Hand-over from the visit to the bagging plant

They fill cement and feed into paper and woven bags and stack them by hand. They want a four-axis palletizing robot arm with its own bag gripper, which takes two bags at a time off the line and sets them flat on the pallet. Other plants ask for the same, so plan on 500 a year. It is a middle-priced machine: price counts, but lost shifts count more.

What it must do:
- Carry 250 kg, gripper included, at a reach of 3.15 m. The load stays level everywhere.
- Swing 180 degrees either way, and turn the bags 300 degrees either way. Main axes 95 degrees a second, the bag turn 240.
- Bags: up to 60 kg each, 600 x 350 mm, 140 to 190 mm thick. They lie end to end on rollers at 100 mm pitch, with 40 mm gaps.
- Never drop a bag or the arm when air or power fails. A trapped person must be freed by hand, without the controller.

What it must fit:
- The tool face is ISO 9409-1-160 with M12 threads, because they own other tools.
- It stands on a welded steel table with 1.35 x 1.0 m free for the foot, cables not counted.
- A robot taken off for repair must return to within 2 mm in plan at full reach, so that nobody teaches the stacks again.
- All told at most 2,400 kg. The plant's fork truck carries it; its tines are 150 x 50 mm.
- Fine dust and hose-down: the arm is to be sealed to IP67.
- On site: air at 6 bar, and our standard cabinet with drives, 24 V and the stop circuit.

Which processes and suppliers we use is open.

---

The load fixes the first numbers. Two bags are 120 kg, which leaves 130 kg for a gripper. I allow 110. A tool whose centre hangs 260 mm ahead of the wrist pivot also twists the wrist with 250 x 9.81 x 0.26 = 640 N m, and something has to hold that level.

For the reach I take a lower arm of 1,280 and an upper arm of 1,350, with the shoulder 300 ahead of the swing axis. I keep the elbow between 20 and 160 degrees, away from its dead points. At 160 degrees the two arms span 2,590, and 300 + 2,590 + 260 = 3,150.

**Keeping weight off the elbow**

The upper arm, when level, asks for (250 + 75) x 9.81 x 1.35 = 4.3 kN m with a wrist of about 75 kg, and some 0.5 more for the arm itself: 4.8 kN m. A cycloidal reducer rated at 5.0, with a peak of 12.5, just covers that estimate. A 35 N m servo motor through 185 to 1 drives it, at 2,930 rpm for 95 degrees a second.

The obvious place for this drive is the elbow. Motor and reducer weigh about 80 kg, which would load the lower arm's axis with another 80 x 9.81 x 1.28 = 1.0 kN m. That axis already has 4.6 to hold by my estimate, so it would pass its rating. Both drives therefore face each other on the shoulder line. The right one turns a 500 mm crank, which pulls the upper arm's tail through a parallel rod. With the elbow at 20 or 160 degrees the crank's lever is only 500 x sin 20 = 171 mm, so the drive's peak puts 73 kN into the rod. Its I-section of about 2,700 mm2 then sees 27 MPa.

The 4.6 kN m already counts on a balancer. A counterweight would have to give 4.3 kN m; at half a metre behind the shoulder that is 880 kg, and the mass limit is gone. I use two nested coil springs in a steel can, from the elbow to a pivot 285 above the shoulder. They pull 7 kN with the arm upright and 15.2 kN after 292 mm of stroke, where the lever is 282 mm: 4.3 kN m of help. A bronze bush on a ground guide tube and an acetal ring in the end wall guide the rod. A small bearing at its lower end lets the rod turn as the springs wind.

**Keeping the bags level**

A driven tilt axis at the wrist would need more than 640 N m. Even the smaller drive that I use for the bag turn weighs 21 kg, and at 1.35 m that adds 0.28 kN m, where axis 3 has only 0.2 to spare. Two passive parallelograms keep most of their weight back at the elbow, and they stay level without power. One rod runs from a horn on the frame to a link at the elbow, the other from the link to the wrist.

I turn the link's pivots so that neither rod reaches a dead point. The rear rod's lever is 222 mm with the lower arm fully back and 207 fully forward. The upper rod's is 184 with the arm up and 107 with it fully down, where the load alone gives 640 / 0.107 = 6.0 kN. With the wrist's own weight I reckon on 7.7 kN, or 18 MPa in a 38 x 4 tube.

**Swing and bag turn**

The swing drive has a hollow reducer, so that the cables rise through its middle. A spur stage of 25 to 125 teeth in front of 37 to 1 again makes 185. With about 4,000 kg m2 at full reach, the peak of 12 kN m gives 3 rad/s2, so full speed takes 0.55 s. A fixed pin alone would stop the swing short of a full turn. It therefore meets a tilting dog, which lets the frame go to 182 degrees either way. The pin is also the crash buffer: it bends, and is renewed.

The bag turn has about 43 kg m2 of gripper and bags. Its 570 N m reach 240 degrees a second in 0.32 s.

**Holding two bags**

Suction cups let go when the air fails, and woven bags leak. So fingers reach under each bag from both sides, between the rollers: seven a side at 100 pitch, 20 wide. They leave 396 between them for the bag. Nothing but friction holds a bag lengthwise, and during a hard swing the outer one sees about 1.45 g. A guided 50 mm cylinder therefore presses each bag onto the fingers with 1,178 N at 6 bar, of which its losses leave at most about 990. At a friction of 0.35 that holds 0.35 x (589 + 2 x 990) = 899 N, or 1.5 g for 60 kg.

If all this load sat on the fingertips, a jaw would need (589 + 1,178) / 2 x 0.13 = 115 N m. A 63 mm cylinder pulling 1,400 N on a 101 mm lever gives 142. Springs in the valves shut the jaws and lower the presses, and check valves on every cylinder trap the air. They would hold a caught hand just as fast, so each has a hand vent, its button sunk in a collar, and a slide valve at the base shuts the air off.

The gripper's frame is slotted aluminium profile, because bag sizes change. Levers and fingers are S355, and plates are aluminium where weight counts.

**Iron, seats and sealing**

At 500 a year patterns pay. Base, frame, arms, crank, parallel rod, link and wrist are ductile iron in resin sand. The arms are cored hollow, with 14 mm of wall in the lower and 12 in the upper. Casting asks for draft, 3 mm of stock on machined faces, and chills at the heavy places. Both shoulder drives must share one axis, so their seats in the frame's two cheeks are ground in line, in one holding. The arm's pivot pins and shafts are turned from 42CrMo4, sheet covers and brackets are laser-cut, and the gears are hobbed and ground.

Motors, reducers, bearings, cylinders and valves are bought. The elbow, the wrist and the link's hub run on taper rollers set by nut or shim, the levelling rods on sealed spherical rollers.

The harness goes once round the swing axis inside the base, like a clock spring, then up the cable tube and through both arms. An O-ring at the tube's foot keeps gear oil out of the base. At the wrist, hose and cable lie in four loose turns round the flange. This stretch wears most, so it unplugs and is changed by itself.

**Building and moving it**

The swing reducer goes into the frame, and the frame onto the base. Crank and lower arm are joined and lifted between the cheeks, then the reducers, covers and motors go in from outside. Upper arm, parallel rod, wrist and linkage follow, then the balancer with the arm upright, the gripper and the harness. Eight M24 bolts hold the base to a 30 mm plate on the table. Fork pockets on the frame are 188 x 88 inside, 870 between centres, so the tines must be spread wide.

**Against the brief**

- 250 kg at 3.15 m: not shown yet, with 4.8 of 5.0 kN m on axis 3 and 4.6 on axis 2, by estimated weights. That margin is thin, so both must be worked out from the model's weights before release, and I want the torque measured on the first arm.
- Level load: met, by the linkage: its rods are as long as the arms, 1,280 and 1,350, between equal pivots.
- Swing and bag turn: met, 180 and 300 degrees.
- Speeds: met, 95 and 240 degrees a second, each by itself, at 2,930 of 3,000 and 3,240 of 3,600 rpm. With bags at full reach and full swing, a turn in the same sense is held to about 100, a miss until the end stops are in.
- Bags: met for size, with 396 of width and a thickness from 123, where the press plate's stroke ends, to 219, where its screw heads are when lifted. The two places are 700 apart, so the line must leave 100 between bags. Today they lie end to end, so this is missed: can the plant space them all so, with a stop that sinks between two rollers before the fingers close? Places 600 apart won't do, since the inner end fingers would meet and the end stops that the grip needs would land on the next bag. The fingertips dip 30 as they open, so a bag falls about 42 onto the stack; whether it lands flat is to be tested. Grip is to be tested: at the cylinder's rated 820 N it falls to 1.3 g, short of the 1.45, and the swing must then be gentler. That is too thin a hold for a 60 kg bag, so a sure grip is missed too: the gripper needs a fixed stop at both ends of each bag, for a swing throws one bag outward and the other toward the middle; their room on the line and the stack has to be worked out. A full-reach swing and the bag turn, both at full speed in the same sense, would ask (1.66² x 3.15 + 5.85² x 0.35) / 9.81 = 2.1 g, so with bags the controller holds swing and turn back until both together ask no more than 1.3 g, which the press just holds at its rated force, if the friction is 0.35.
- Rollers: met for width, 20 mm fingers in 40 mm gaps. They dip 42 below the rollers' tops; the plant must say whether that depth is free.
- Air failure: check valves hold jaws and presses; leakage is to be tested.
- Power failure: met for the arm. The brakes hold 48 x 185 = 8.9 kN m on axes 2 and 3, against 4.6 and 4.8. For the bags it isn't shown: the swing's brake gives the outer one about 1.26 g, too near the grip's 1.3, so this too waits for the end stops.
- Freeing by hand: met for the arm while the cabinet has 24 V. Each brake has a button, which works only with an enabling button and without the controller. With the cabinet's 24 V dead as well the buttons would do nothing, so a battery case comes with each robot. With the main switch off, its plug takes the place of the floor power cable's, and its 7 Ah feed a brake's 0.8 A for over eight hours. It hangs on a charger beside the cabinet, whose lamp shows the charge. A released arm may sink, so it must be slung first. A hand caught in a jaw or under a press is freed by the hand vents, once the slide valve at the base is shut. A vent is held until the hiss ends, and while the part is pushed away; a press then weighs 3.6 kg, or 35 N and the friction of its seals. A vented jaw lets its bag go, and a press still under air would drive it down, so the bag must be propped and its press vented before. A sign beside the buttons gives this order. A fingertip doesn't reach a vent's button, 3 deep in a 6 mm collar, so a 5 mm pin hangs on the sign. Battery case, charger, sign and pin aren't in the model yet, so the rest stays open.
- Tool face: met, eleven M12 threads and a 12 mm pin hole on a 160 circle.
- Foot: met, 1,176 x 900 with the cable hood, of 1,350 x 1,000.
- Return after repair: met for the foot. Two guide sleeves with 0.12 play, 794 apart, allow about 0.5 mm either way at full reach, so 1 mm from one fitting to the next. After a motor change the zero pins must find the old position too, which is to be tested.
- Mass: met by estimate, 2,046 of 2,400 kg; to be weighed.
- Fork truck: met for the tines' section. Whether the truck can spread them to 870 between centres, and lift 2,046 kg, is to be checked.
- IP67: to be tested. The gripper's valves and silencers are not part of that claim. The balancer's sintered breather lets water in, so it needs a watertight membrane vent first.
- Cost: not costed.
- Lost shifts: not shown; the lives of reducers, bearings and springs are to be worked out.
- Cabinet: whether its drives give axes 1 to 3 their 17 A, and 40 at peak, is to be checked.

One casting risk stays. The frame's deck under the cheeks is about 45 thick between two cores and may freeze late, so the first casting gets sectioned there.

The model below still lacks the end stops, and it can't be released without them. Its two places stay 700 apart, so the gripper also waits for the plant's answer on the bag spacing.

design.py (build123d, millimetres) builds the pieces and their assembly, and ends with product, the parts list, where each made piece names the folder of its shop programs. Its other words: bodies: what moves as one, the first standing still; joins: how the copies of a body hold; joints: a tree, each at 0 in the pose drawn; stops: copies that meet at the end of a range; loops: pins that close a linkage; couples: gears, screws, belts and cables; followers: pushed along until they touch; springs: their two ends; order: each copy with the way it comes from, and how far; show: about six seconds of the product at work; stands: false if it is held, hung or bolted down; mounted: what a wall, door or bench holds; pushed: stays until it is moved on; yearly: how many are made in a year; spec: the ratings, loads, sizes and flows of such a product; drives: what moves each axis; tools: tool points with their payload; unit: two parts of one bought reducer or screw; harnesses: wires and cables with their ends, holds and runs, cut to length; tolerances: datums, sizes and fits that matter, by piece. Part 1 of 6:

FILE: design.py
"""Four-axis palletizing robot, 250 kg at 3.15 m, with a double bag gripper."""

import math
from bisect import bisect
from collections import namedtuple
from functools import cache
from itertools import accumulate

from build123d import *


# ---- Axes and links. The arm points to -x; its left side, with the balancer, is -y.
PLATE_T, PLATE_SEAT = 30, 29  # mounting plate, and its milled seats; heights below count from these
SHOULDER_X, SHOULDER_Z = -300, 815
LOWER_ARM, UPPER_ARM, CRANK = 1280, 1350, 500
TOOL_X, TOOL_Z = -260, -250  # flange face from the wrist pivot
REAR_PIVOT = (450, 168)  # rear levelling rod, from shoulder and elbow
FRONT_PIVOT = (-300, 305)  # upper levelling rod, from elbow and wrist
REAR_ROD_Y, FRONT_ROD_Y, BALANCER_Y = 350, 220, -305
BALANCER_RISE = 285  # the balancer's lower pivot above axis 2
PIN_REACH = 35  # from a pivot pin's seating face to the middle of its rod

# ---- Foundry and machine shop
STOCK, DRAFT, LEAD_IN = 3, 1.5, 0.8
TOOLING_D = 9  # holes by which a large casting is screwed to the table
PITCH = {3: 0.5, 4: 0.7, 5: 0.8, 6: 1, 8: 1.25, 10: 1.5, 12: 1.75, 16: 2, 20: 2.5, 24: 3}
CLEAR = {3: 3.4, 4: 4.5, 5: 5.5, 6: 6.6, 8: 9, 10: 11, 12: 13.5, 16: 17.5, 24: 25}
SUNK_HEAD = 2.24  # of a countersunk screw's diameter, ISO 10642
PRESS, SLIP, PILOT_PLAY = 0.04, 0.04, 0.12  # on a shaft's diameter
TIGHT, SNUG, LIGHT = 0.04, 0.012, 0.01  # of the seats of a roller bearing, of a ball bearing, and of a cone that is set by its nut or shim
SLIDE, LOCATE = 0.01, 0.02  # off a seat on which a bearing ring slides, and off a pilot that centres a gear
ELBOW_CUP, ELBOW_CONE, SMALL_CUP, SMALL_CONE = 110 - TIGHT, 60 + LIGHT, 80 - TIGHT, 40 + LIGHT  # seats of the bearings 30212 and 30208
LEG_SEAT, CRANK_SEAT = 125 + SLIDE, 80 + SNUG  # and of the 6016
ZERO_D = 10  # at its zero, a pin joins two reamed seats of each of axes 1 to 3, and a flat key two slots of axis 4
UP, DOWN, REAR, FRONT, RIGHT, LEFT = (0, 0, 1), (0, 0, -1), (1, 0, 0), (-1, 0, 0), (0, 1, 0), (0, -1, 0)
SIDES = (-1, 1)
ON_FLOOR = (Align.CENTER, Align.CENTER, Align.MIN)

# ---- Bought drives
Motor = namedtuple("Motor", "square length flange pilot circle screw shaft shaft_l key end_screw")
MAIN_MOTOR = Motor(square=176, length=270, flange=20, pilot=114.3, circle=200, screw=12, shaft=35, shaft_l=79, key=10, end_screw=12)
WRIST_MOTOR = Motor(square=130, length=190, flange=12, pilot=95, circle=145, screw=8, shaft=22, shaft_l=55, key=6, end_screw=8)
MOTOR_ROOM, MOTOR_LID = 30, 6  # the connection room at the far end, and its cover
Reducer = namedtuple("Reducer", "hub body length bore flange flange_z flange_t circle screw count out_circle out_screw out_angles sun crank_r o_ring_z in_circle in_angles", defaults=(0, ()))
POSTS = (60, 180, 300)  # the output screws stand in the carrier's three posts
SWING_GEAR = Reducer(320, 400, 120, 130, 470, 69, 28, 436, 12, 20, 270, 16, [a + b for a in POSTS for b in (-30, -15, 0, 15, 30)], 160, 118, 105)
ARM_GEAR = Reducer(250, 300, 110, 64, 366, 75, 28, 334, 12, 16, 200, 16, [a + b for a in POSTS for b in (-22.5, -7.5, 7.5, 22.5)], 60, 78, 67,
                   144, [a + b for a in POSTS for b in (-10.5, 10.5)])  # 18 screws of class 12.9 hold 21 kN m on an oily face
WRIST_GEAR = Reducer(144, 172, 66, 40, 204, 23, 18, 188, 8, 12, 122, 10, [a + b for a in POSTS for b in (-30, -10, 10, 30)], 34, 45, 46)  # and these 12 hold 3.8 kN m
FACE_RING_D = 230  # the O-ring in the output faces of the three large reducers
DOWEL_HEAD, DOWEL_SHANK, DOWEL_HALF = 12, 10, 12  # the diamond pin in an arm reducer's output; head and shank are equally long
DOWEL_FIT = 0.03  # s6 in H7, so that the pin can't turn
Shoulder = namedtuple("Shoulder", "d length thread thread_length head head_high")  # a shoulder screw, ISO 7379


# ---- Ways of placing
def seat(at, way, x=None):
    """A place whose z points along way."""
    return Plane(at, x_dir=x or (RIGHT if abs(Vector(way).X) > 0.01 else REAR), z_dir=way).location


def polar(r, angle):
    return r * math.cos(math.radians(angle)), r * math.sin(math.radians(angle))


def spaced(count, start=0.0):
    return [start + 360 * k / count for k in range(count)]


def ring(place, d, angles, z=0.0):
    """Places on a bolt circle about the z of place."""
    return [place * Pos(*polar(d / 2, a), z) for a in angles]


def flipped(places):
    return [p * Rot(180, 0, 0) for p in places]


# ---- Outlines and drafted bodies
def belt(*wheels):
    """The outline that runs anticlockwise round circles (u, v, r); a negative r is a hollow."""
    if len(wheels) == 1:
        return Face(Wire.make_circle(wheels[0][2], Plane((*wheels[0][:2], 0))))
    runs = []
    for (u0, v0, r0), (u1, v1, r1) in zip(wheels, wheels[1:] + wheels[:1]):
        out = Vector(polar(1, math.degrees(math.atan2(v1 - v0, u1 - u0) - math.acos((r0 - r1) / math.hypot(u1 - u0, v1 - v0)))))
        runs.append((Vector(u0, v0) + out * r0, Vector(u1, v1) + out * r1))
    return Face(Wire([e for (a, b), (c, _) in zip(runs, runs[1:] + runs[:1]) for e in (Edge.make_line(a, b), Edge.make_tangent_arc(b, b - a, c))]))


def cornered(*corners):
    """An anticlockwise polygon (u, v, r) with its corners rounded."""
    wheels = []
    for before, (u, v, r), after in zip(corners[-1:] + corners[:-1], corners, corners[1:] + corners[:1]):
        a, b = ((Vector(*p[:2]) - Vector(u, v)).normalized() for p in (before, after))
        centre = Vector(u, v) + (a + b) * (r / abs(a.cross(b).Z))
        wheels.append((centre.X, centre.Y, math.copysign(r, b.cross(a).Z)))
    return belt(*wheels)


def oblong(u0, u1, v0, v1, r):
    return cornered((u0, v0, r), (u1, v0, r), (u1, v1, r), (u0, v1, r))


def pad(outline, z0, z1, widest, edge=0.0, slope=DRAFT):
    """A cast body from z0 to z1, drafted both ways from its widest level, with its far edges rounded."""
    with BuildPart() as whole:
        for high in (z1 - widest, z0 - widest):
            if high:
                with BuildPart(mode=Mode.PRIVATE) as half:
                    extrude(outline, abs(high), UP)
                    if slope:
                        draft(half.faces() - half.faces().filter_by(Axis.Z), Plane.XY, slope)
                    if edge:
                        fillet(half.faces().filter_by(Axis.Z).sort_by(Axis.Z)[-1].edges(), edge)
                add(Pos(0, 0, widest) * (half.solid() if high > 0 else half.solid().mirror(Plane.XY)))
    return whole.solid()


def slab(outline, y0, y1, widest=0.0, edge=0.0, slope=DRAFT):
    """The same across the robot: the outline is in x and z."""
    return Plane.XZ * pad(outline, -max(y0, y1), -min(y0, y1), -widest, edge, slope)


def turned(*profile):
    """A body of revolution about z through (r, z)."""
    with BuildPart() as part:
        with BuildSketch(Plane.XZ):
            Polygon(*profile, align=None)
        revolve(axis=Axis.Z)
    return part.part


def tube(d, bore, z0, z1):
    return turned((bore / 2, z0), (d / 2, z0), (d / 2, z1), (bore / 2, z1))


# ---- Lofted limbs
def section(x, y0, y1, z0, z1, power):
    """A rounded box section across x, drafted from z = 0; power 2 is an ellipse, 6 nearly square."""
    y, half, edges = (y0 + y1) / 2, (y1 - y0) / 2, []
    for high in (z1, z0):
        lean = math.tan(math.radians(DRAFT)) * abs(high)
        turns = [k * math.pi / 400 for k in range(401)]
        rise = [abs(math.sin(t)) ** (2 / power) if 0 < k < 400 else 0 for k, t in enumerate(turns)]
        fine = [Vector(x, y + (half - lean * r) * math.copysign(abs(math.cos(t)) ** (2 / power), math.cos(t)), high * r) for t, r in zip(turns, rise)]
        run = [0, *accumulate((b - a).length for a, b in zip(fine, fine[1:]))]
        spots = [(bisect(run, s := run[-1] * k / 16) - 1, s) for k in range(1, 16)]
        points = [fine[0], *(fine[i] + (fine[i + 1] - fine[i]) * ((s - run[i]) / (run[i + 1] - run[i])) for i, s in spots), fine[-1]]
        ways = [Vector(0, -lean, way * high).normalized() * (run[-1] / 16) for way in (1, -1)]
        edges.append(Edge.make_spline(points, ways, parameters=list(range(17)), scale=False))
    return Wire(edges)


def even(rows, count=24):
    """Rows at even steps, on curves that pass through the given ones and never overshoot them."""
    steps = [b[0] - a[0] for a, b in zip(rows, rows[1:])]
    rates = [[(v - u) / h for u, v in zip(a, b)] for a, b, h in zip(rows, rows[1:], steps)]
    slopes = [rates[0], *([2 * p * q / (p + q) if p * q > 0 else 0 for p, q in zip(a, b)] for a, b in zip(rates, rates[1:])), rates[-1]]
    out = []
    for i in range(count):
        s, k = i * sum(steps) / (count - 1), 0
        while k < len(steps) - 1 and s > steps[k]:
            s, k = s - steps[k], k + 1
        t, h = s / steps[k], steps[k]
        out.append([(1 + 2 * t) * (1 - t) ** 2 * a + t * (1 - t) ** 2 * h * p + t * t * (3 - 2 * t) * b + t * t * (t - 1) * h * q
                    for a, b, p, q in zip(rows[k], rows[k + 1], slopes[k], slopes[k + 1])])
    return out


def limb(rows, on, wall=0.0, count=24):
    """A smooth solid along the x of plane on, through rows (x, y0, y1, z0, z1, power); with wall, the room inside it."""
    inside = [(x, y0 + wall, y1 - wall, z0 + wall, z1 - wall, power) for x, y0, y1, z0, z1, power in rows]
    return Solid.make_loft([on * section(*row) for row in even(inside, count)])


# ---- Machined features. A place's z points out of the metal, toward the tool.
Recess = namedtuple("Recess", "places d high cored fit", defaults=(STOCK + 1, 0, False))  # a round face or bore: its floor is at the place
Spigot = namedtuple("Spigot", "places d high around")  # a round boss, cleared to the diameter around
Strip = namedtuple("Strip", "places length width high", defaults=(STOCK + 1,))  # a straight cut along the place's x
BackFace = namedtuple("BackFace", "places d bore")  # a round face that looks away from the tool, which reaches it through the bore
Drilled = namedtuple("Drilled", "places d depth")
Sunk = namedtuple("Sunk", "places d depth head")  # drilled, and countersunk to the diameter head
Bored = namedtuple("Bored", "places d depth")  # a rough bore, finished through the bore that is in line with it
Rounded = namedtuple("Rounded", "places d r")  # the mouth of a bore
Reamed = namedtuple("Reamed", "places d depth point", defaults=(0,))  # point: how deep the drill's cone is drawn, in diameters
Tapped = namedtuple("Tapped", "places d depth fine", defaults=(0,))  # fine: the pitch, if it isn't the coarse one


def cutter(cut):
    """The room that a machined feature takes."""
    if isinstance(cut, Recess):
        r = cut.d / 2
        return turned((0, 0), (r, 0), (r, cut.high - LEAD_IN), (r + LEAD_IN, cut.high), (0, cut.high)) if cut.fit else tube(cut.d, 0, 0, cut.high)
    if isinstance(cut, Spigot):
        r = cut.d / 2
        return turned((r, 0), (cut.around / 2, 0), (cut.around / 2, cut.high), (r - LEAD_IN, cut.high), (r, cut.high - LEAD_IN))
    if isinstance(cut, BackFace):
        return tube(cut.d, 0, -STOCK - 1, 0)
    if isinstance(cut, Sunk):
        return turned((0, -cut.depth), (cut.d / 2, -cut.depth), (cut.d / 2, (cut.d - cut.head) / 2), (cut.head / 2, 0), (0, 0))
    if isinstance(cut, Reamed):
        return turned((0, -cut.depth - cut.point * cut.d), (cut.d / 2, -cut.depth), (cut.d / 2, 1), (0, 1))
    if isinstance(cut, Rounded):
        return tube(cut.d + 2 * cut.r, 0, -cut.r, 0) - Solid.make_torus(cut.d / 2 + cut.r, cut.r, Plane.XY.offset(-cut.r))
    if isinstance(cut, Strip):
        return Solid.make_box(cut.length, cut.width, cut.high, Plane((-cut.length / 2, -cut.width / 2, 0)))
    if isinstance(cut, Tapped):
        pitch = cut.fine or PITCH[cut.d]
        core, floor = (cut.d - pitch) / 2, -cut.depth - 3 * pitch
        return turned((0, floor - 0.36 * core), (core, floor), (core, -cut.depth), (cut.d / 2, -cut.depth), (cut.d / 2, 1), (0, 1))
    return tube(cut.d, 0, -cut.depth, 1)


def machine(cuts):
    """Takes machined features out of the part that is being built."""
    add([place * room for cut in cuts for room in [cutter(cut)] for place in cut.places], mode=Mode.SUBTRACT)


def cored(outside, cores):
    """A raw casting: its outer body less its cores."""
    with BuildPart() as casting:
        add(outside)
        for core in cores:
            add(core, mode=Mode.SUBTRACT)
    return casting.part


# ---- Cable clamps, DIN 3015-1 groups 2 and 3: two M6 screws
Clamp = namedtuple("Clamp", "pitch long high")
SMALL_CLAMP, LARGE_CLAMP, CLAMP_WIDE, CLAMP_PLATE = Clamp(26, 42, 33), Clamp(33, 50, 36), 30, 6


def clamp_screws(place, size=LARGE_CLAMP, z=0.0):
    """The cable runs along the x of a clamp's place."""
    return [place * Pos(0, s * size.pitch / 2, z) for s in SIDES]


# ---- Base
BASE_HALF, BASE_REAR, BASE_UNDER, PLINTH_TOP = 400, 620, 15, 100
ANCHOR_CIRCLE, ANCHOR_SEAT, FOOT_CIRCLE = 800, 110, 794
ANCHOR_ANGLES = [a + b for a in spaced(4, 45) for b in (-7.5, 7.5)]
ANCHORS = ring(Pos(0, 0, ANCHOR_SEAT), ANCHOR_CIRCLE, ANCHOR_ANGLES)
SLEEVE_D, SLEEVE_DEEP, SLEEVES = 35, 12, ring(Pos(), FOOT_CIRCLE, spaced(2, 45))  # two guide sleeves, between the bolts of opposite feet
NECK_UNDER, NECK_TOP, PILOT_DEPTH = 180, 215, 6
CABLE_TUBE_D, CABLE_TUBE_FIT = 110, 0.1  # tight in an H8 bore, so that it can't turn
TUBE_PILOT, TUBE_LEAD, TUBE_CORD, TUBE_GROOVE_D, TUBE_GROOVE_WIDE = 8, 0.4, 2.5, 106.2, 3.3  # an O-ring on its foot, ahead of the press fit, keeps the oil of axis 1 out of the base
BOX_FRONT, BOX_TOP, HOOD_HALF = 350, 200, 407
BOX_FLOOR, BOX_ROOF, BOX_WALL = 27, 172, (342, 366)  # the connector box is a closed room
BOX_MOUTH, BOX_BACK = (386, 586, -362, 362, 25), (-362, 362, 44, BOX_ROOF, 12)  # its two openings
FOAM_T, FOAM_GAP, FOAM_BOSS_D = 6, 4, 12  # its covers are screwed down on bosses, which leave the foam that gap
MEASURING_BOARD, BRAKE_BOARD = (130, 90), (130, 70)
MEASURING_AT, EARTH_POINT = Pos(490, 215, BOX_FLOOR + 4), Pos(470, 325, 44)
HOOD_SCREWS = [seat((x, s * HOOD_HALF, z), (0, s, 0)) for s in SIDES for x, z in ((372, 172), (585, 98))]
PANEL_SCREWS = [seat((BASE_REAR, s * y, z), REAR) for s in SIDES for y, z in ((381, 45), (381, 180), (140, 30), (140, 188))]
LID_SCREWS = [Pos(x, s * y, BOX_TOP) for x in (368, 604) for s in SIDES for y in (115, 345)]
FLOOR_SCREWS = [seat((x, s * y, BASE_UNDER - 4), DOWN) for s in SIDES for x, y in ((-366, 70), (0, 374), (358, 160))]
LIFTING_HOLES = [seat((-75, s * (BASE_HALF - 0.5), 52), (0, s, 0)) for s in SIDES]
STOP_ANGLE = -68
STOP_PIN = Pos(*polar(315, STOP_ANGLE), 155)
STOP_SEAT_D, STOP_SEAT_DEEP, STOP_BOSS_R, STOP_LOCK_Z = 48, 55, 50, -18  # the pin stands in a bore, where a set screw keeps it
STOP_LOCK = STOP_PIN * Rot(0, 0, STOP_ANGLE) * seat((STOP_SEAT_D / 2 + 24.5, 0, STOP_LOCK_Z), REAR)
ZERO_1, TUNNEL_TOP = (320, 0), 165  # the zero seats of axis 1, in the deck and on the cable tunnel
TRUNK_GLAND, GLAND_HOLES = seat((BOX_WALL[1], 0, 92), REAR), [(a * 40, b * 26) for a in SIDES for b in SIDES]
DRAIN_SIDE = Rot(0, 0, 120)  # between two groups of the reducer's screws
SWING_DRAIN = DRAIN_SIDE * seat((204, 0, 197), REAR)
SWING = Pos(0, 0, NECK_TOP)


def board_holes(size):
    return [(a * (size[0] / 2 - 5), b * (size[1] / 2 - 5)) for a in SIDES for b in SIDES]


def anchor_pair(angle, r):
    return belt(*[(*polar(ANCHOR_CIRCLE / 2, a), r) for a in ANCHOR_ANGLES if abs(a - angle) < 45])


@cache
def base_outside():
    half = [(-375, -240, 60), (-215, -BASE_HALF, 60), (BASE_REAR - 20, -BASE_HALF, 20)]
    with BuildPart() as base:
        add(pad(cornered((-408, 0, 800), *half, *[(x, -y, r) for x, y, r in half[::-1]]), BASE_UNDER, PLINTH_TOP, BASE_UNDER, 14))
        with BuildSketch(Plane.XZ) as neck:
            Polygon((0, 90), (372, 90), (372, 98), (208, 136), (202, NECK_TOP + PILOT_DEPTH + STOCK), (0, NECK_TOP + PILOT_DEPTH + STOCK), align=None)
            fillet(neck.vertices().sort_by_distance((208, 136, 0))[0], 30)
        revolve(axis=Axis.Z)
        add(pad(oblong(BOX_FRONT, BASE_REAR + 8, -BASE_HALF - 3, BASE_HALF + 3, 12), BASE_UNDER, BOX_TOP - FOAM_GAP, BASE_UNDER, 4))  # connector box
        add(pad(oblong(120, BOX_FRONT + 40, -135, 135, 30), 90, TUNNEL_TOP, 90, 20))  # cable tunnel
        add(pad(belt((-375, 0, 14), (-200, 0, 14)), 90, 122, 90, 8))  # front rib
        for a in spaced(4, 45):
            add(pad(anchor_pair(a, 27), 70, ANCHOR_SEAT + STOCK, 70, 2))
            add(pad(anchor_pair(a, 34), -STOCK, BASE_UNDER, BASE_UNDER, 2))  # foot
        add(pad(belt((STOP_PIN.position.X, STOP_PIN.position.Y, STOP_BOSS_R)), 95, STOP_PIN.position.Z + STOCK, 95, 6, 6))
        for p in (screw.position for screw in HOOD_SCREWS):
            add(pad(oblong(p.X - 18, p.X + 18, *sorted((p.Y * 0.95, p.Y * 1.017)), 8), BASE_UNDER, p.Z + 18, BASE_UNDER))
        for p in (screw.position for screw in FLOOR_SCREWS):
            add(pad(belt((p.X, p.Y, 13)), p.Z - STOCK, BASE_UNDER, BASE_UNDER))
        for wall in (Plane.YZ.offset(BASE_REAR - FOAM_GAP), *[Plane((0, s * HOOD_HALF, 0), z_dir=(0, s, 0)) for s in SIDES]):
            split(bisect_by=wall, keep=Keep.BOTTOM)  # a core leaves these upright, for hood and connector plate
        add([p * tube(FOAM_BOSS_D, 0, -FOAM_GAP - 1, 0) for p in PANEL_SCREWS + LID_SCREWS])
    return base.part


@cache
def base_cores():
    """The hollow underside, the cable tunnel and the connector box"""
    r, top = SWING_GEAR.hub / 2 - STOCK, NECK_TOP + STOCK
    with BuildPart() as room:
        add(turned((0, -30), (343, -30), (345, BASE_UNDER), (344, 32), (372, 34), (380, 42), (380, 76), (370, 84), (328, 88), (182, 120), (174, NECK_UNDER - STOCK),
                   (CABLE_TUBE_D / 2 - 5, NECK_UNDER - STOCK), (CABLE_TUBE_D / 2 - STOCK, top), (r, top), (r - 1, top + 30), (0, top + 30)))
        add(pad(oblong(100, BOX_FRONT + 70, -116, 116, 25), -30, 147, BASE_UNDER, 12))
        for s in SIDES:
            add(pad(cornered(*[(232, s * 382, 8), (340, s * 274, 8), (340, s * 382, 12)][::s]), -30, 84, BASE_UNDER, 5))
        split(bisect_by=Plane.YZ.offset(BOX_WALL[0]), keep=Keep.BOTTOM)
        add([TRUNK_GLAND * tube(50, 0, -30, 5), pad(oblong(BOX_WALL[1] - 10, BASE_REAR - 24, -374, 374, 25), BOX_FLOOR, BOX_ROOF + 4, 100, 8).split(Plane.YZ.offset(BOX_WALL[1]))])
        extrude(Pos(0, 0, BOX_ROOF) * oblong(*BOX_MOUTH), 30, UP)
        extrude(Plane.YZ.offset(BASE_REAR - 50) * oblong(*BOX_BACK), 60, REAR)
        add([pad(belt((p.X, p.Y, 9)), BOX_FLOOR - 1, p.Z, BOX_FLOOR - 1) for p in (EARTH_POINT.position, *[MEASURING_AT.position + h for h in board_holes(MEASURING_BOARD)])], mode=Mode.SUBTRACT)
        add([pad(anchor_pair(a, 27), 20, 95, 95) for a in spaced(4, 45)], mode=Mode.SUBTRACT)
        add(Rot(0, 0, STOP_ANGLE) * pad(oblong(250, 395, -85, 85, 40), 78, 115, 115, 5), mode=Mode.SUBTRACT)  # a thick roof under the stop pin
        add([pad(belt((p.position.X, 0.95 * p.position.Y, 22)), 20, 95, 95) for p in LIFTING_HOLES], mode=Mode.SUBTRACT)
    return room.solids()


BASE_TOOLING = Drilled(ring(Pos(0, 0, PLINTH_TOP), ANCHOR_CIRCLE, (62, 118, 242, 298)), TOOLING_D, PLINTH_TOP - BASE_UNDER + 1)
BASE_CUTS = [
    Recess([SWING * Pos(0, 0, PILOT_DEPTH)], 420, cored=310),
    Recess([SWING], SWING_GEAR.hub, PILOT_DEPTH, 100, True),
    Recess([Pos(0, 0, NECK_UNDER - 4)], CABLE_TUBE_D, NECK_TOP - NECK_UNDER + 4, 100, True),
    Recess(ANCHORS, 58),
    Recess([STOP_PIN], 2 * STOP_BOSS_R - 6),
    Recess([STOP_PIN * Pos(0, 0, -STOP_SEAT_DEEP - 1)], STOP_SEAT_D, STOP_SEAT_DEEP + 1, 0, True),
    Drilled(ANCHORS, CLEAR[24], ANCHOR_SEAT + 5),
    Drilled(ring(SWING, SWING_GEAR.out_circle, SWING_GEAR.out_angles), CLEAR[16], 42),
    Tapped([STOP_LOCK], 10, 28),
    Strip([Rot(0, 0, a) * seat((FOOT_CIRCLE / 2, 0, 0), DOWN, RIGHT) for a in spaced(4, 45)], 176, 74),
    Recess(flipped([p * Pos(0, 0, SLEEVE_DEEP) for p in SLEEVES]), SLEEVE_D, SLEEVE_DEEP, 0, True),
    Reamed([Pos(*ZERO_1, TUNNEL_TOP)], ZERO_D, 10),
    Recess([seat((0, 0, NECK_UNDER), DOWN)], 306, cored=100),
    Recess(FLOOR_SCREWS, 30),
    Tapped(FLOOR_SCREWS, 6, 16),
    Recess([SWING * DRAIN_SIDE * Pos(80, 0, -6)], 40, 6),  # the oil's way from the reducer's bore to the drain
    Drilled([SWING * DRAIN_SIDE * Pos(86, 0, -6)], 12, 20),
    Tapped([SWING_DRAIN], 20, 16, 1.5),
    Drilled([SWING_DRAIN * Pos(0, 0, -20)], 10, 98),
    Tapped([TRUNK_GLAND * Pos(*p) for p in GLAND_HOLES] + [EARTH_POINT], 6, 14),
    Tapped([MEASURING_AT * Pos(*p) for p in board_holes(MEASURING_BOARD)], 3, 8),
    Tapped(HOOD_SCREWS, 8, 18),
    Tapped(LIFTING_HOLES, 16, 28),
    Tapped([Pos(x, 0, z) * p for p in LIFTING_HOLES for x, z in ((23, 11), (0, -27))], 6, 10),
    Tapped(PANEL_SCREWS + LID_SCREWS, 6, 15),
]


def make_base():
    with BuildPart() as base:
        add(cored(base_outside(), base_cores()))
        machine([BASE_TOOLING, *BASE_CUTS])
    return base.part


# ---- Frame
SKIRT_R, SKIRT_UNDER, DECK_UNDER, DECK_TOP, DECK_HALF = 290, 290, 390, 450, 310
DECK_PARTING, PAD_TOP = 420, 455
CHEEK_R, CHEEK_IN, CHEEK_OUT, HUB_Y = 245, 165, 300, 150  # HUB_Y: the shoulder reducers' output faces
COVER_D, COVER_PILOT, COVER_CIRCLE, COVER_RIM, COVER_HIGH = 430, 372, 402, 14, 30
COVER_ANGLES = spaced(16, 11.25)
MODULE, PINION_TEETH, WHEEL_TEETH = 3, 25, 125
MOTOR_1_ANGLE = -58
MOTOR_1 = Pos(*polar(MODULE * (PINION_TEETH + WHEEL_TEETH) / 2, MOTOR_1_ANGLE), PAD_TOP)
SWING_SEAT = NECK_TOP + SWING_GEAR.flange_z + SWING_GEAR.flange_t
DRIVES = [seat((SHOULDER_X, s * HUB_Y, SHOULDER_Z), (0, s, 0), (-s, 0, 0)) for s in SIDES]  # axis 2, axis 3; their y is up
POCKET_Y, POCKET_SCREW_X, POCKET_SCREW_Z = 315, (-330, -120, 90), 425
POCKET_SCREWS = [seat((x, s * POCKET_Y, POCKET_SCREW_Z), (0, s, 0)) for s in SIDES for x in POCKET_SCREW_X]
BALANCER_PIN = seat((SHOULDER_X, BALANCER_Y + PIN_REACH, SHOULDER_Z + BALANCER_RISE), LEFT)
HORN_PIN = seat((SHOULDER_X + REAR_PIVOT[0], REAR_ROD_Y - PIN_REACH, SHOULDER_Z + REAR_PIVOT[1]), RIGHT)
HORN_FACES = (226, 288)
PIN_D, PIN_DEPTH = 36, 50
PIN_BOSSES = {"balancer": 60, "horn": 59, "link": 63, "wrist": 59}  # from a pin's seating face to the screw that keeps it in
CORD, CORD_DEEP, CORD_WIDE = 3, 2.3, 4  # the gearboxes' O-rings and their grooves
STOP_PADS = [Rot(0, 0, a) * seat((SKIRT_R + 8, 0, 328), REAR) for a in (-45, -30, -15, 0, 15, 30, 45)]  # for blocks that narrow axis 1
DAMPER, DAMPER_R, DAMPER_Y = (60, 50, 50), 237, 131  # solid polyurethane: 7 MPa under the arm's weight, 18 under the drive's peak, 1.3 kJ at half its height
DAMPER_HOLES, DAMPER_PLATE = [(s * 17, 0) for s in SIDES], 6
HUB_R, HUB_IN, HUB_OUT, FAN_R, LUG_R, LUG_OUT, LUG_T = 186, 105, 143, 248, 270, 156, 62  # of lower arm and crank
LOWER_FAN, CRANK_LUGS = (55, 140), (105, 292)  # the angles of the faces that meet the dampers
ZERO_R, ZERO_Y, ZERO_ANGLES = 230, 280, (90, 97)  # the zero seats of axes 2 and 3
CHEEK_ZEROS = [Pos(SHOULDER_X, 0, SHOULDER_Z) * Rot(0, -a, 0) * seat((ZERO_R, s * ZERO_Y, 0), (0, s, 0)) for s, a in zip(SIDES, ZERO_ANGLES)]
CHEEK_BOSS = Pos(SHOULDER_X + 30, 195, SHOULDER_Z + CHEEK_R + 16)
SKIRT_DRAIN = seat((*polar(262, -25), SKIRT_UNDER + 1), DOWN)
# Opposite the stop pin a dog hangs in a fork of the skirt. The pin tilts it either way, until it lies against the fork at 182 degrees
DOG_SIDE, DOG_R, DOG_Z, DOG_LONG, DOG_HALF, DOG_FOOT, DOG_T, DOG_TILT = Rot(0, 0, STOP_ANGLE + 180), 303, 360, 145, 24, 36, 20, 26
DOG = DOG_SIDE * seat((DOG_R, 0, DOG_Z), REAR)  # its x runs round the skirt, and its y is up
DOG_SCREW = Shoulder(d=20, length=30, thread=16, thread_length=22, head=30, head_high=14)
DOG_SUNK = DOG_SCREW.length - DOG_T - 0.5
DECK_CLAMPS = [seat((-15, -250, PAD_TOP), UP, LEFT), seat((-15, 180, PAD_TOP), UP, RIGHT), seat((-250, -25, PAD_TOP), UP, FRONT)]
DECK_PLUG = Pos(215, 95, PAD_TOP)
GUIDE_R, GUIDE_SCREWS = 83, ring(Pos(0, 0, PAD_TOP), 148, spaced(4, 45))


def damper_seat(side, angle, toward):
    """A damper whose face lies at that angle about the shoulder, and looks anticlockwise (1) or clockwise (-1)."""
    return Pos(SHOULDER_X, side * DAMPER_Y, SHOULDER_Z) * Rot(0, -angle, 0) * seat((DAMPER_R, 0, -toward * DAMPER[2]), (0, 0, toward))


RANGE_2, RANGE_3, OVERRUN = (-42, 85), (-20, 120), 2
STOPS = [(-1, LOWER_FAN[1] + RANGE_2[1] + OVERRUN, -1), (-1, LOWER_FAN[0] + RANGE_2[0] - OVERRUN, 1), (1, CRANK_LUGS[0] + RANGE_3[1] + OVERRUN, -1), (1, CRANK_LUGS[1] + RANGE_3[0] - OVERRUN, 1)]
DAMPERS = [damper_seat(*stop) for stop in STOPS]


def stop_lug(side, angle, toward, r, behind, y):
    """A lug about the shoulder, from radius r outward and from the hubs' inner faces to y. Its face lies so far behind that angle."""
    corners = [(r, 0, 4), (LUG_R, 0, 3), (LUG_R, 34, 22), (LUG_R - 36, LUG_T, 14), (r, LUG_T, 4)]
    return Rot(0, -angle, 0) * slab(cornered(*[(u, -toward * (behind + v), c) for u, v, c in corners][::-toward]), side * HUB_IN, side * y, side * HUB_IN, 0, 0 if behind else DRAFT)


def add_dog_fork():
    flank = lambda drop: (DOG_HALF + drop * math.sin(math.radians(DOG_TILT))) / math.cos(math.radians(DOG_TILT)) + 0.3
    half = [(flank(90), -90, 2), (flank(42), -42, 30), (DOG_HALF + 5, DOG_HALF + 5, 12)]
    add(DOG_SIDE * pad(oblong(270, DOG_R + DOG_T + 3, -88, 88, 12), SKIRT_UNDER, DECK_PARTING, DECK_PARTING))
    extrude(DOG * Pos(0, 0, -6) * cornered(*half, *[(-u, v, r) for u, v, r in half[::-1]]), 40, Plane(DOG).z_dir, mode=Mode.SUBTRACT)
    add(DOG_SIDE * pad(oblong(272, DOG_R, -76, 76, 6), SKIRT_UNDER, DECK_PARTING, DECK_PARTING))


@cache
def frame_outside():
    x, z = SHOULDER_X, SHOULDER_Z
    horn_x, horn_y, horn_z = HORN_PIN.position
    with BuildPart() as frame:
        add(pad(belt((27, 0, DECK_HALF), (-385, DECK_HALF - 40, 40), (-385, 40 - DECK_HALF, 40)), DECK_UNDER, DECK_TOP, DECK_PARTING, 10))
        add(pad(belt((0, 0, SKIRT_R)), SKIRT_UNDER, DECK_UNDER, DECK_UNDER, 8))
        loft([Pos(0, 0, 300) * oblong(-275, -60, -170, 170, 70), Pos(0, 0, DECK_UNDER) * oblong(-410, -60, -294, 294, 40)])  # chin
        for place in STOP_PADS:
            add(Rot(0, 0, math.degrees(math.atan2(place.position.Y, place.position.X))) * pad(oblong(270, SKIRT_R + 9.5, -22, 22, 8), 296, DECK_UNDER, DECK_UNDER, 4))
        for s in SIDES:
            add(slab(belt((x, z, CHEEK_R), (-368, 462, 40), (-90, 462, 40)), s * CHEEK_IN, s * (CHEEK_OUT - 3), s * CHEEK_IN, 18, 3))
            add(slab(belt((x, z, COVER_D / 2 + 2)), s * (CHEEK_OUT - 5), s * (CHEEK_OUT + STOCK), s * (CHEEK_OUT - 5)))
            for screw_x in POCKET_SCREW_X:
                add(pad(oblong(screw_x - 32, screw_x + 32, *sorted((s * 270, s * (POCKET_Y + STOCK))), 6), 398, 448, DECK_PARTING, 3))
        add(slab(belt((x, z + BALANCER_RISE, 42), (x - 60, z + 200, 30), (x + 60, z + 200, 30)), -210, -262, -225, 8))  # balancer lug
        add(slab(belt((x, z + BALANCER_RISE, 31)), -255, BALANCER_PIN.position.Y - STOCK, -255))
        add(slab(belt((horn_x, horn_z, 50), (0, 1005, 45), (-280, 1010, 45), (-120, 590, 45), (-25, 590, 45), (330, 650, -290)), *HORN_FACES, 256, 16))  # horn
        add(slab(belt((horn_x, horn_z, 42)), 260, horn_y + STOCK, 260, 3))
        add(slab(oblong(-90, -38, 620, 725, 12), -180, -285, -200, 8))  # calibration block
        add([Pos(x, 0, z) * stop_lug(*stop, 200, DAMPER[2], 200) for stop in STOPS])
        add_dog_fork()
        add([p * tube(28, 0, CHEEK_IN - ZERO_Y, 1) for p in CHEEK_ZEROS])
        add(CHEEK_BOSS * tube(26, 0, -30, 0))
        add([slab(belt((x + u, z + v, 12)), s * 290, s * 306, s * 290, 3) for s, u, v in ((-1, 119, -257), (1, -130, -200))])
        add(slab(belt((x + 28, z - 222, 6), (x + 28, z - 315, 6)), -290, -302, -290, 3))  # rib under the left cover
        for s in SIDES:  # a pocket in each cheek's front
            add(Pos(x, s * 240, z) * Rot(0, -150, 0) * seat((CHEEK_R + 2, 0, 0), REAR) * pad(oblong(-27, 27, -28, 28, 16), -19, 0, 0, 5, 8), mode=Mode.SUBTRACT)
        m = MOTOR_1.position
        add(pad(oblong(m.X - 92, m.X + 92, m.Y - 92, m.Y + 92, 30), DECK_UNDER + 4, PAD_TOP + STOCK, DECK_PARTING, 3))
        for place, r, stock in ((Pos(), GUIDE_R, STOCK), (DECK_PLUG, 22, STOCK), *((clamp, 32, 0) for clamp in DECK_CLAMPS)):
            add(pad(belt((place.position.X, place.position.Y, r)), DECK_TOP - 5, PAD_TOP + stock, DECK_TOP - 5))
    return frame.part


@cache
def frame_cores():
    """The gear room of axis 1 and the hollow of the chin; each cheek's gear room and pockets; the horn's pocket"""
    x, z = SHOULDER_X, SHOULDER_Z
    flange, body = SWING_GEAR.flange / 2 + 5, SWING_GEAR.body / 2 - STOCK
    cores = [turned((0, 240), (flange - 2, 240), (flange, SWING_SEAT - STOCK), (body, SWING_SEAT - STOCK), (body, 348), (265, 348), (271, 354), (271, 416), (262, 425),
                    (59, 425), (57, 500), (0, 500)) - DOG_SIDE * pad(oblong(246, 290, -24, 24, 14), 340, DOG_Z + 24, 340, 6),
             Solid.make_loft([(Pos(0, 0, level) * oblong(front, -100, -y, y, 40)).wire() for front, y, level in ((-305, 170, 352), (-392, 272, 402), (-392, 272, 423))], ruled=True)]
    for s, drive in zip(SIDES, DRIVES):
        body, room, step = ARM_GEAR.body / 2 - STOCK, COVER_PILOT / 2 - STOCK, ARM_GEAR.flange_z + STOCK
        with BuildPart() as pockets:
            add(drive * turned((184, 10), (224, 10), (220, 52), (214, 58), (192, 58), (186, 52)))
            add(slab(belt((-364, 490, 20), (-97, 490, 20), (-100, 712, 14), (x, z, -210), (-441, 640, 14)), s * 158, s * 272, s * 158, 8))
            add([Pos(x, 0, z) * stop_lug(*stop, 170, DAMPER[2], 285) for stop in STOPS if stop[0] == s], mode=Mode.SUBTRACT)
            add([p * tube(28, 0, -130, 0) for p in CHEEK_ZEROS], mode=Mode.SUBTRACT)
        cores += [drive * turned((0, 10), (body, 10), (body, step), (room, step), (room, 160), (0, 160)), pockets.part]
    horn = belt((HORN_PIN.position.X, HORN_PIN.position.Z, 26), (-140, 1018, 11), (x, z, -243), (-48, 725, 11))
    return [*cores, slab(horn, 220, 256, 220, 6)]


def motor_screws(place, motor, z=0.0):
    return ring(place, motor.circle, spaced(4, 45), z)


def case_screws(place, gear, z):
    return ring(place, gear.circle, spaced(gear.count, 180 / gear.count), z)


def pin_seats(*pins):
    floors = [p * Pos(0, 0, -PIN_DEPTH - 2) for p in pins]
    return [Recess(floors, PIN_D, PIN_DEPTH + 2, 0, True), Drilled(floors, CLEAR[10], 13)]


FRAME_CUTS = [
    Recess([seat((0, 0, SWING_SEAT), DOWN)], SWING_GEAR.flange + 6, cored=390),
    Recess([seat((0, 0, 350), DOWN)], SWING_GEAR.body, 350 - SWING_SEAT, 390, True),
    Tapped(flipped(case_screws(Pos(), SWING_GEAR, SWING_SEAT)), 12, 26),
    Recess([Pos(0, 0, PAD_TOP)], 2 * GUIDE_R + 4, cored=114),
    Recess([Pos(0, 0, PAD_TOP - 12)], 130, 12, 114, True),  # shaft seal 110 x 130 x 12
    Recess([MOTOR_1], 240),
    Recess([MOTOR_1 * Pos(0, 0, -8)], MAIN_MOTOR.pilot, 8, 0, True),
    Recess([MOTOR_1 * Pos(0, 0, -42)], 88, 34),
    Recess([DECK_PLUG], 48),
    Tapped(motor_screws(MOTOR_1, MAIN_MOTOR), 12, 21),
    Tapped([DECK_PLUG], 20, 36, 1.5),
    Tapped(GUIDE_SCREWS + [p for clamp, size in zip(DECK_CLAMPS, (LARGE_CLAMP, SMALL_CLAMP, LARGE_CLAMP)) for p in clamp_screws(clamp, size)], 6, 17),
    Recess([d * Pos(0, 0, CHEEK_OUT - HUB_Y) for d in DRIVES], COVER_D + 10, cored=364),
    Recess([d * Pos(0, 0, CHEEK_OUT - HUB_Y - CORD_DEEP) for d in DRIVES], COVER_PILOT + 2 * CORD_WIDE, CORD_DEEP, 364),
    Recess([d * Pos(0, 0, ARM_GEAR.flange_z) for d in DRIVES], COVER_PILOT, CHEEK_OUT - HUB_Y - CORD_DEEP - ARM_GEAR.flange_z, 292, True),
    Recess([d * Pos(0, 0, 13) for d in DRIVES], ARM_GEAR.body, ARM_GEAR.flange_z - 13, 292, True),
    Tapped([p for d in DRIVES for p in case_screws(d, ARM_GEAR, ARM_GEAR.flange_z)], 12, 26),
    Tapped([p for d in DRIVES for p in ring(d, COVER_CIRCLE, COVER_ANGLES, CHEEK_OUT - HUB_Y)], 10, 20),
    Recess([BALANCER_PIN], 68),
    Recess([HORN_PIN], 88),
    *pin_seats(BALANCER_PIN, HORN_PIN),
    Strip([seat((-70, POCKET_Y + STOCK + 1, 423), RIGHT)], 130, 63, 15),  # the head of the dog's fork
    Strip([seat((-120, s * POCKET_Y, 423), (0, s, 0)) for s in SIDES], 500, 63),
    Tapped(POCKET_SCREWS, 16, 29),
    Tapped(STOP_PADS, 12, 22),
    Tapped([p * Pos(*hole) for p in DAMPERS for hole in DAMPER_HOLES], 6, 14),
    Recess([SKIRT_DRAIN], 42),
    Tapped([SKIRT_DRAIN], 20, 17, 1.5),
    Drilled([SKIRT_DRAIN * Pos(0, 0, -21)], 10, 42),
    Tapped([CHEEK_BOSS], 10, 16),
    Reamed([Pos(*ZERO_1, DECK_TOP)], ZERO_D, DECK_TOP - DECK_UNDER + 2),
    Recess(CHEEK_ZEROS, 20, 20),
    Reamed(CHEEK_ZEROS, ZERO_D, ZERO_Y - CHEEK_IN + 1),
    Tapped([seat((-39, -262, 645), REAR)], 12, 20),
]
DOG_SEAT = [Reamed([DOG], DOG_SCREW.d, DOG_SUNK, 0.3), Tapped([DOG * Pos(0, 0, -DOG_SUNK)], DOG_SCREW.thread, DOG_SCREW.thread_length + 4)]
FRAME_TOOLING = Drilled([Pos(x, s * y, DECK_TOP) for s in SIDES for x, y in ((-409, 60), (314, 42))], TOOLING_D, DECK_TOP - DECK_UNDER + 5)


def make_frame():
    with BuildPart() as frame:
        add(cored(frame_outside(), frame_cores()))
        machine([FRAME_TOOLING, *FRAME_CUTS, *DOG_SEAT])
    return frame.part


# ---- Gear cover: z = 0 lies on the cheek
COVER_PLUGS = ring(Pos(0, 0, 24), 316, (-90, 90))  # drain, filler


@cache
def gear_cover_outside():
    r, pilot = COVER_D / 2, COVER_PILOT / 2 + STOCK
    with BuildPart() as cover:
        add(turned((42, 8), (72, 7), (86, -1), (114, -1), (128, 5), (150, 4), (170, 0), (174, -8 - STOCK), (pilot - 0.5, -8 - STOCK), (pilot, -STOCK), (r - 0.5, -STOCK), (r, 8), (r - 1, COVER_RIM + 2), (r - 6, COVER_RIM + 5),
                   (130, 25), (122, COVER_HIGH + STOCK), (43, COVER_HIGH + STOCK)))
        for p in (plug.position for plug in COVER_PLUGS):
            add(pad(belt((p.X, p.Y, 22)), 15, p.Z + STOCK, 15, 2))
    return cover.part


COVER_SCREWS = ring(Pos(0, 0, COVER_RIM), COVER_CIRCLE, COVER_ANGLES)
COVER_THREADS = motor_screws(Pos(0, 0, COVER_HIGH), MAIN_MOTOR)
COVER_RIM_CUTS = [
    Recess([seat((0, 0, -8), DOWN)], 384, cored=336),
    Spigot([seat((0, 0, 0), DOWN)], COVER_PILOT - LOCATE, 8, COVER_D + 4),
    Recess([seat((0, 0, COVER_HIGH + 1), DOWN)], MAIN_MOTOR.pilot, COVER_HIGH - 6, 85, True),  # the motor's seat, in one set-up with the spigot
    Recess(COVER_SCREWS, 32, 9),
]
COVER_MOTOR_CUTS = [Recess([Pos(0, 0, COVER_HIGH)], 256, cored=82), Rounded([Pos(0, 0, COVER_HIGH)], MAIN_MOTOR.pilot, 1), Recess(COVER_PLUGS, 46)]
COVER_HOLES = [Tapped(COVER_THREADS, 12, 19), Tapped(COVER_PLUGS, 20, 30, 1.5), Drilled(COVER_SCREWS, CLEAR[10], COVER_RIM + 1)]


def make_gear_cover():
    with BuildPart() as cover:
        add(gear_cover_outside())
        machine(COVER_RIM_CUTS + COVER_MOTOR_CUTS + COVER_HOLES)
    return cover.part


# ---- Lower arm: axis 2 is its y. It bows forward, to clear the parallel rod.
UPRIGHT = Plane((0, 0, 0), x_dir=UP, z_dir=RIGHT)

LOWER_ROWS = [(70, -160, 40, -132, 92, 6), (260, -178, 42, -132, 96, 6), (420, -176, 38, -128, 124, 6), (620, -168, 38, -126, 126, 6), (900, -148, 52, -131, 131, 6),
              (1040, -130, 62, -140, 140, 6), (1160, -105, 70, -144, 144, 6), (LOWER_ARM, -74, 74, -144, 144, 6)]
LOWER_WALL = 14
EAR_R, EAR_IN, EAR_OUT, FORK_FLOOR = 82, 98, 150, 1025
ELBOW_SEAT, LEG_IN, LEG_OUT = 107, 55, 98  # bearing shoulder in the ears; the right leg
HAND_HOLE_Z, HAND_HOLE_D = 615, 120
LOWER_CLAMPS = [seat((x, -25, z), FRONT, UP) for x, z in ((10, 420), (25, 915))]
CLAMP_WALL = 30  # from a clamp inside an arm to its screw heads outside
ARM_BUFFER, BUFFER_HALF, BUFFER_H, BUFFER_PLATE = seat((56, 62, 915), REAR), 29, 25, 4
FOLD_DAMPER = seat((43, 66, 235), REAR, UP)
# Axes 2 and 3 may be 70 degrees apart. Folded further, the crank meets its damper; stretched further, the upper arm's tail meets the buffer. The rod is free up to ROD_CLEAR.
FOLDED, STRETCHED, ROD_CLEAR = 72, -73, 79
ELBOW_FACES = [seat((0, s * EAR_OUT, LOWER_ARM), (0, s, 0)) for s in SIDES]
TRUNNION_CIRCLE, TRUNNION_ANGLES = 134, spaced(8, 22.5)


def fan(start, end):
    """A sector of a hub."""
    rim = [(*polar(FAN_R + 8, start + (end - start) * k / 3), r) for k, r in enumerate((12, 100, 100, 12))]
    return cornered((0, 0, 12), *rim)


def strike_pad(buffer, high, angle):
    """It stands on the right ear of a fork, and lies flat on the buffer when the fork has swung through that angle."""
    x, _, z = buffer.position + (high - buffer.position.Y * math.tan(math.radians(DRAFT)), 0, 0)
    return Rot(0, angle, 0) * slab(cornered((x, z - 36, 12), (x + 45, z - 75, 4), (x + 45, z + 75, 4), (x, z + 36, 12)), 0, FORK_OUT - 4, 0, 3)


def clamp_pad(place, width):
    """The boss through an arm's wall that carries a cable clamp."""
    return place * pad(oblong(-17, 17, -width / 2, width / 2, 15), -CLAMP_WALL + 8, 0, -CLAMP_WALL + 8)


@cache
def lower_arm_outside():
    with BuildPart() as arm:
        add(limb(LOWER_ROWS, UPRIGHT))
        add(slab(belt((0, 0, HUB_R), (-45, 330, 58)), -HUB_IN, -HUB_OUT, -HUB_IN, 12))
        add(slab(fan(LOWER_FAN[0] + 1, LOWER_FAN[1] - 1), -HUB_IN, 3 - HUB_OUT, -HUB_IN, 6))
        add([stop_lug(-1, angle, toward, 170, 0, LUG_OUT) for angle, toward in zip(LOWER_FAN, SIDES)])
        add(slab(belt((0, 0, 142)), 5 - HUB_OUT, -HUB_Y - PILOT_DEPTH, 5 - HUB_OUT, 3))
        add(slab(belt((0, 0, 92), (78, 132, -50), (-22, 180, 48), (-120, 180, 48)), LEG_IN, LEG_OUT + STOCK, LEG_IN, 8))
        add(slab(belt((0, LOWER_ARM, EAR_R + 3)), -EAR_OUT - STOCK, EAR_OUT + STOCK, 0, 5))
        add(slab(cornered((10, 1066, 6), (104, 1066, 8), (104, 1104, 8), (10, 1136, 6)), -132, 0, 0, 4))  # a lug behind the left ear
        add(seat((20, 0, HAND_HOLE_Z), REAR) * turned((0, 0), (HAND_HOLE_D / 2 + 22, 0), (HAND_HOLE_D / 2 + 9, 21), (0, 32)))
        for x, y, z in (ARM_BUFFER.position, FOLD_DAMPER.position):
            add(slab(oblong(x - 14, x + STOCK + 2, z - 34, z + 34, 6), 0, y + 34, 0, 2))
    return arm.part


@cache
def lower_arm_cores():
    with BuildPart() as room:
        add(limb(LOWER_ROWS[:6], UPRIGHT, LOWER_WALL))
        add([clamp_pad(place, 62) for place in LOWER_CLAMPS], mode=Mode.SUBTRACT)
        add(slab(oblong(-220, 90, 0, 260, 30), -HUB_IN + 1, -160, -160, 14), mode=Mode.SUBTRACT)  # thick roots of both legs
        add(slab(oblong(-220, 90, 0, 190, 30), LEG_IN - 1, 160, 160, 14), mode=Mode.SUBTRACT)
        for x, y, z in (ARM_BUFFER.position, FOLD_DAMPER.position):  # and a thick wall behind each buffer
            add(slab(oblong(x - 32, 90, z - 55, z + 55, 14), y - 45, 160, 160, 10), mode=Mode.SUBTRACT)
    r = HAND_HOLE_D / 2
    return [room.part,
            slab(oblong(-260, 200, FORK_FLOOR, LOWER_ARM + 170, 70), -EAR_IN, EAR_IN, 0, 55),
            slab(belt((0, -60, 215), (170, 130, 60), (-230, 100, 60)), -HUB_IN, LEG_IN, 0, 40),
            slab(belt((0, LOWER_ARM, 47)), -200, 200),
            seat((0, 0, HAND_HOLE_Z), REAR) * turned((0, 0), (r, 0), (r, 100), (0, 130))]


def output_screws(place, gear, z=0.0):
    return ring(place, gear.out_circle, gear.out_angles, z) + ring(place, gear.in_circle, gear.in_angles, z)


def output_dowel(place):
    """It clocks an arm reducer's output; its x points away from the axis."""
    return place * Rot(0, 0, 20) * Pos(ARM_GEAR.out_circle / 2, 0)


HUBS = [Pos(-SHOULDER_X, 0, -SHOULDER_Z) * drive for drive in DRIVES]
LOWER_CLAMP_SCREWS = flipped([p for clamp in LOWER_CLAMPS for p in clamp_screws(clamp, z=6 - CLAMP_WALL)])
LOWER_ARM_CUTS = [
    Recess([HUBS[0]], ARM_GEAR.hub, PILOT_DEPTH, 0, True),
    Tapped(output_screws(HUBS[0], ARM_GEAR), 16, 34),
    Reamed([output_dowel(HUBS[0])], DOWEL_SHANK, DOWEL_HALF + 2),
    Reamed([Rot(0, -ZERO_ANGLES[0], 0) * seat((ZERO_R, -HUB_OUT, 0), LEFT)], ZERO_D, 14),
    Recess(ELBOW_FACES, 170, cored=84),
    Recess([p * Pos(0, 0, ELBOW_SEAT - EAR_OUT) for p in ELBOW_FACES], ELBOW_CUP, EAR_OUT - ELBOW_SEAT, 84, True),  # bearing 30212
    Recess([p * Pos(0, 0, EAR_IN - 2 - EAR_OUT) for p in ELBOW_FACES], 95, ELBOW_SEAT - EAR_IN + 2, 84, True),  # shaft seal 70 x 95 x 8
    Tapped([p for face in ELBOW_FACES for p in ring(face, TRUNNION_CIRCLE, TRUNNION_ANGLES)], 10, 22),
    Recess([seat((0, LEG_OUT, 0), RIGHT)], 190),
    Recess([seat((0, LEG_OUT - 24, 0), RIGHT)], LEG_SEAT, 24, 0, True),  # bearing 6016: its outer ring floats, 2 clear of the floor
    Recess(LOWER_CLAMP_SCREWS, 16, 14),
    Recess([ARM_BUFFER, FOLD_DAMPER], 90, 7),
    Drilled(LOWER_CLAMP_SCREWS, CLEAR[6], CLAMP_WALL - 4),
    Tapped([ARM_BUFFER, *[FOLD_DAMPER * Pos(*hole) for hole in DAMPER_HOLES]], 6, 14),
]


def make_lower_arm():
    with BuildPart() as arm:
        add(cored(lower_arm_outside(), lower_arm_cores()))
        machine(LOWER_ARM_CUTS)
    return arm.part


# ---- Crank and parallel rod
FORK_IN, FORK_OUT, ROD_EYE_R, ROD_EYE_HALF, ROD_SHAFT_D = 45, 92, 62, 40, 50
FORK_FACES = [seat((CRANK, s * FORK_OUT, 0), (0, s, 0)) for s in SIDES]
ROD_HEAD_D, SHAFT_CAP_D, SHAFT_CAP_T, FORK_PLAY = 60, 68, 10, 0.4  # the shaft's head slides in the left ear; its cap, sunk in the right ear, draws the bearing against that ear
LOCK_Y, LOCK_GROOVE_D = 63, 45  # the lock screw stands in a groove of the shaft


def fork_core(outline):
    """The gap of a fork that takes the parallel rod, with a pad for each thrust washer."""
    with BuildPart() as core:
        add(slab(outline, -FORK_IN - STOCK, FORK_IN + STOCK, 0, 10))
        for s in SIDES:
            add(slab(belt((CRANK, 0, 39)), s * (FORK_IN - STOCK), s * 60, s * 60), mode=Mode.SUBTRACT)
    return core.part


def lock_screw(eye_r):
    return seat((CRANK, LOCK_Y, 1 - eye_r), DOWN)


def fork_cuts(eye_r):
    return [Recess(FORK_FACES, 96),
            Recess([seat((CRANK, FORK_OUT - SHAFT_CAP_T, 0), RIGHT)], SHAFT_CAP_D + 1, SHAFT_CAP_T),
            Recess([seat((CRANK, FORK_IN - 5, 0), RIGHT)], ROD_SHAFT_D - 0.6, FORK_OUT - SHAFT_CAP_T - FORK_IN + 5),
            Recess([seat((CRANK, 5 - FORK_IN, 0), LEFT)], ROD_HEAD_D, FORK_OUT - FORK_IN + 5, 0, True),
            Bored([seat((CRANK, FORK_IN - STOCK, 0), LEFT)], ROD_SHAFT_D, FORK_OUT - SHAFT_CAP_T - FORK_IN + STOCK + 1),
            BackFace([seat((CRANK, -FORK_IN - FORK_PLAY, 0), LEFT), seat((CRANK, FORK_IN, 0), RIGHT)], 80, ROD_SHAFT_D),
            Tapped([lock_screw(eye_r)], 10, eye_r - 20)]


CRANK_WEB = [(10, ((140, -98, 26), (370, -48, 18), (150, -72, 24))), (78, ((108, -122, 32), (350, -44, 22), (148, -58, 28))),
             (HUB_OUT - 8, ((84, -128, 38), (205, -78, 26), (142, -22, 36)))]  # it spreads from the fork onto the hub


@cache
def crank_outside():
    with BuildPart() as crank:
        add(slab(belt((CRANK, 0, ROD_EYE_R), (205, 275, -303), (160, -88, 56), (390, -380, -305)), 2 - FORK_OUT, FORK_OUT - 2, 0, 12))
        loft([Plane.XZ.offset(-y) * belt(*wheels) for y, wheels in CRANK_WEB])
        add(slab(belt((0, 0, HUB_R)), HUB_IN, HUB_OUT, HUB_IN, 12))
        add([stop_lug(1, angle, toward, 170, 0, LUG_OUT) for angle, toward in zip(CRANK_LUGS, (1, -1))])
        add(slab(fan(CRANK_LUGS[1] + 1, 362), HUB_IN, HUB_OUT - 3, HUB_IN, 6))
        add(slab(belt((0, 0, 142)), HUB_OUT - 5, HUB_Y + PILOT_DEPTH, HUB_OUT - 5, 3))
        add(slab(belt((0, 0, 47)), LEG_OUT - 20 - STOCK, HUB_IN, HUB_IN))
        add(slab(belt((CRANK, 0, 46)), -FORK_OUT - STOCK, FORK_OUT + STOCK))
        add(strike_pad(FOLD_DAMPER, DAMPER[2], FOLDED))
        add(slab(belt((132, -106, 20), (292, -56, 13), (166, -66, 20)), HUB_OUT + 1, 80, HUB_OUT + 1, 8, 3), mode=Mode.SUBTRACT)  # the web is a channel
    return crank.part


@cache
def crank_cores():
    return [fork_core(cornered((150, 130, 20), (150, -112, 25), (300, -66, 200), (425, -52, 12), (425, -130, 20), (630, -130, 20), (630, 130, 20))),
            slab(belt((0, 0, 24)), 60, 122, 60, 8)]


CRANK_TOOLING = Drilled(ring(seat((0, HUB_OUT, 0), RIGHT), 320, (90, 135, 180, 225, 295, 335)), TOOLING_D, HUB_OUT - HUB_IN + 1)
CRANK_CUTS = [
    Recess([HUBS[1]], ARM_GEAR.hub, PILOT_DEPTH, 0, True),
    Tapped(output_screws(HUBS[1], ARM_GEAR), 16, 34),
    Reamed([output_dowel(HUBS[1])], DOWEL_SHANK, DOWEL_HALF + 2),
    Reamed([Rot(0, -ZERO_ANGLES[1], 0) * seat((ZERO_R, LUG_OUT, 0), RIGHT)], ZERO_D, 14),
    Recess([seat((0, LEG_OUT - 20, 0), LEFT)], 98),
    Spigot([seat((0, LEG_OUT, 0), LEFT)], CRANK_SEAT, 20, 100),  # bearing 6016
    *fork_cuts(ROD_EYE_R),
]


def make_crank():
    with BuildPart() as crank:
        add(cored(crank_outside(), crank_cores()))
        machine([CRANK_TOOLING, *CRANK_CUTS])
    return crank.part


ROD_DEEP, ROD_WIDE, ROD_WEB = 82, 62, 22


@cache
def parallel_rod_outside():
    with BuildPart() as rod:
        add(slab(belt((0, 0, ROD_DEEP / 2), (0, LOWER_ARM, ROD_DEEP / 2)), -ROD_WIDE / 2, ROD_WIDE / 2, 0, 6))
        add([slab(belt((0, z, ROD_EYE_R)), -ROD_EYE_HALF - STOCK, ROD_EYE_HALF + STOCK, 0, 5) for z in (0, LOWER_ARM)])
        for s in SIDES:
            add(slab(oblong(-29, 29, 85, LOWER_ARM - 85, 20), s * ROD_WEB / 2, s * 32, s * 32, 8, 12), mode=Mode.SUBTRACT)
    return rod.part


@cache
def parallel_rod_cores():
    return [slab(belt((0, z, 36)), -80, 80) for z in (0, LOWER_ARM)]


ROD_TOOLING = Drilled([seat((0, ROD_WEB / 2, LOWER_ARM / 2 + s * z), RIGHT) for s in SIDES for z in (460, 520)], TOOLING_D, ROD_WEB + 1)
PARALLEL_ROD_CUTS = [
    Recess([seat((0, s * ROD_EYE_HALF, z), (0, s, 0)) for s in SIDES for z in (0, LOWER_ARM)], 130, cored=68),
    Recess([seat((0, 20, z), LEFT) for z in (0, LOWER_ARM)], 80 - TIGHT, ROD_EYE_HALF + 20, 68, True),  # bearing NNF 5010
    Recess([seat((0, 19, z), RIGHT) for z in (0, LOWER_ARM)], 76, ROD_EYE_HALF - 19, 68, True),
]


def make_parallel_rod():
    with BuildPart() as rod:
        add(cored(parallel_rod_outside(), parallel_rod_cores()))
        machine([ROD_TOOLING, *PARALLEL_ROD_CUTS])
    return rod.part


# ---- Upper arm: the elbow is its y
UPPER_ROWS = [(-UPPER_ARM, -54, 56, -64, 64, 5), (-1210, -46, 106, -66, 66, 5), (-990, -8, 164, -70, 70, 5), (-726, 36, 214, -76, 76, 5), (-400, 72, 271, -83, 83, 5),
              (-200, 76, 303, -86, 86, 5), (90, 56, 336, -86, 86, 5), (225, 52, 282, -86, 86, 5), (330, 52, 190, -84, 84, 5), (405, 52, 108, -76, 76, 5)]
UPPER_WALL, ELBOW_HALF, TAIL_R, TIP_R, TIP_HALF = 12, 94, 68, 62, 75
TIP_SEAT = 29  # for a bearing and its seal
CABLE_WAY_HALF = 36  # between the hubs at tip and elbow
WINDOWS = [((-148, 200), (14, 219)), ((-593, 142), (-431, 162))]
WINDOW_R, WINDOW_SKINS = 30, ((86, 0), (79, 1.2))  # the arm's half width at each window's front, and its taper
UPPER_CLAMPS = [seat((x, y, z), RIGHT, (-1, 0, -slope)) for x, y, z, slope in ((-345, -56, 180, 0.12), (-1128, -40, 46, 0.2))]
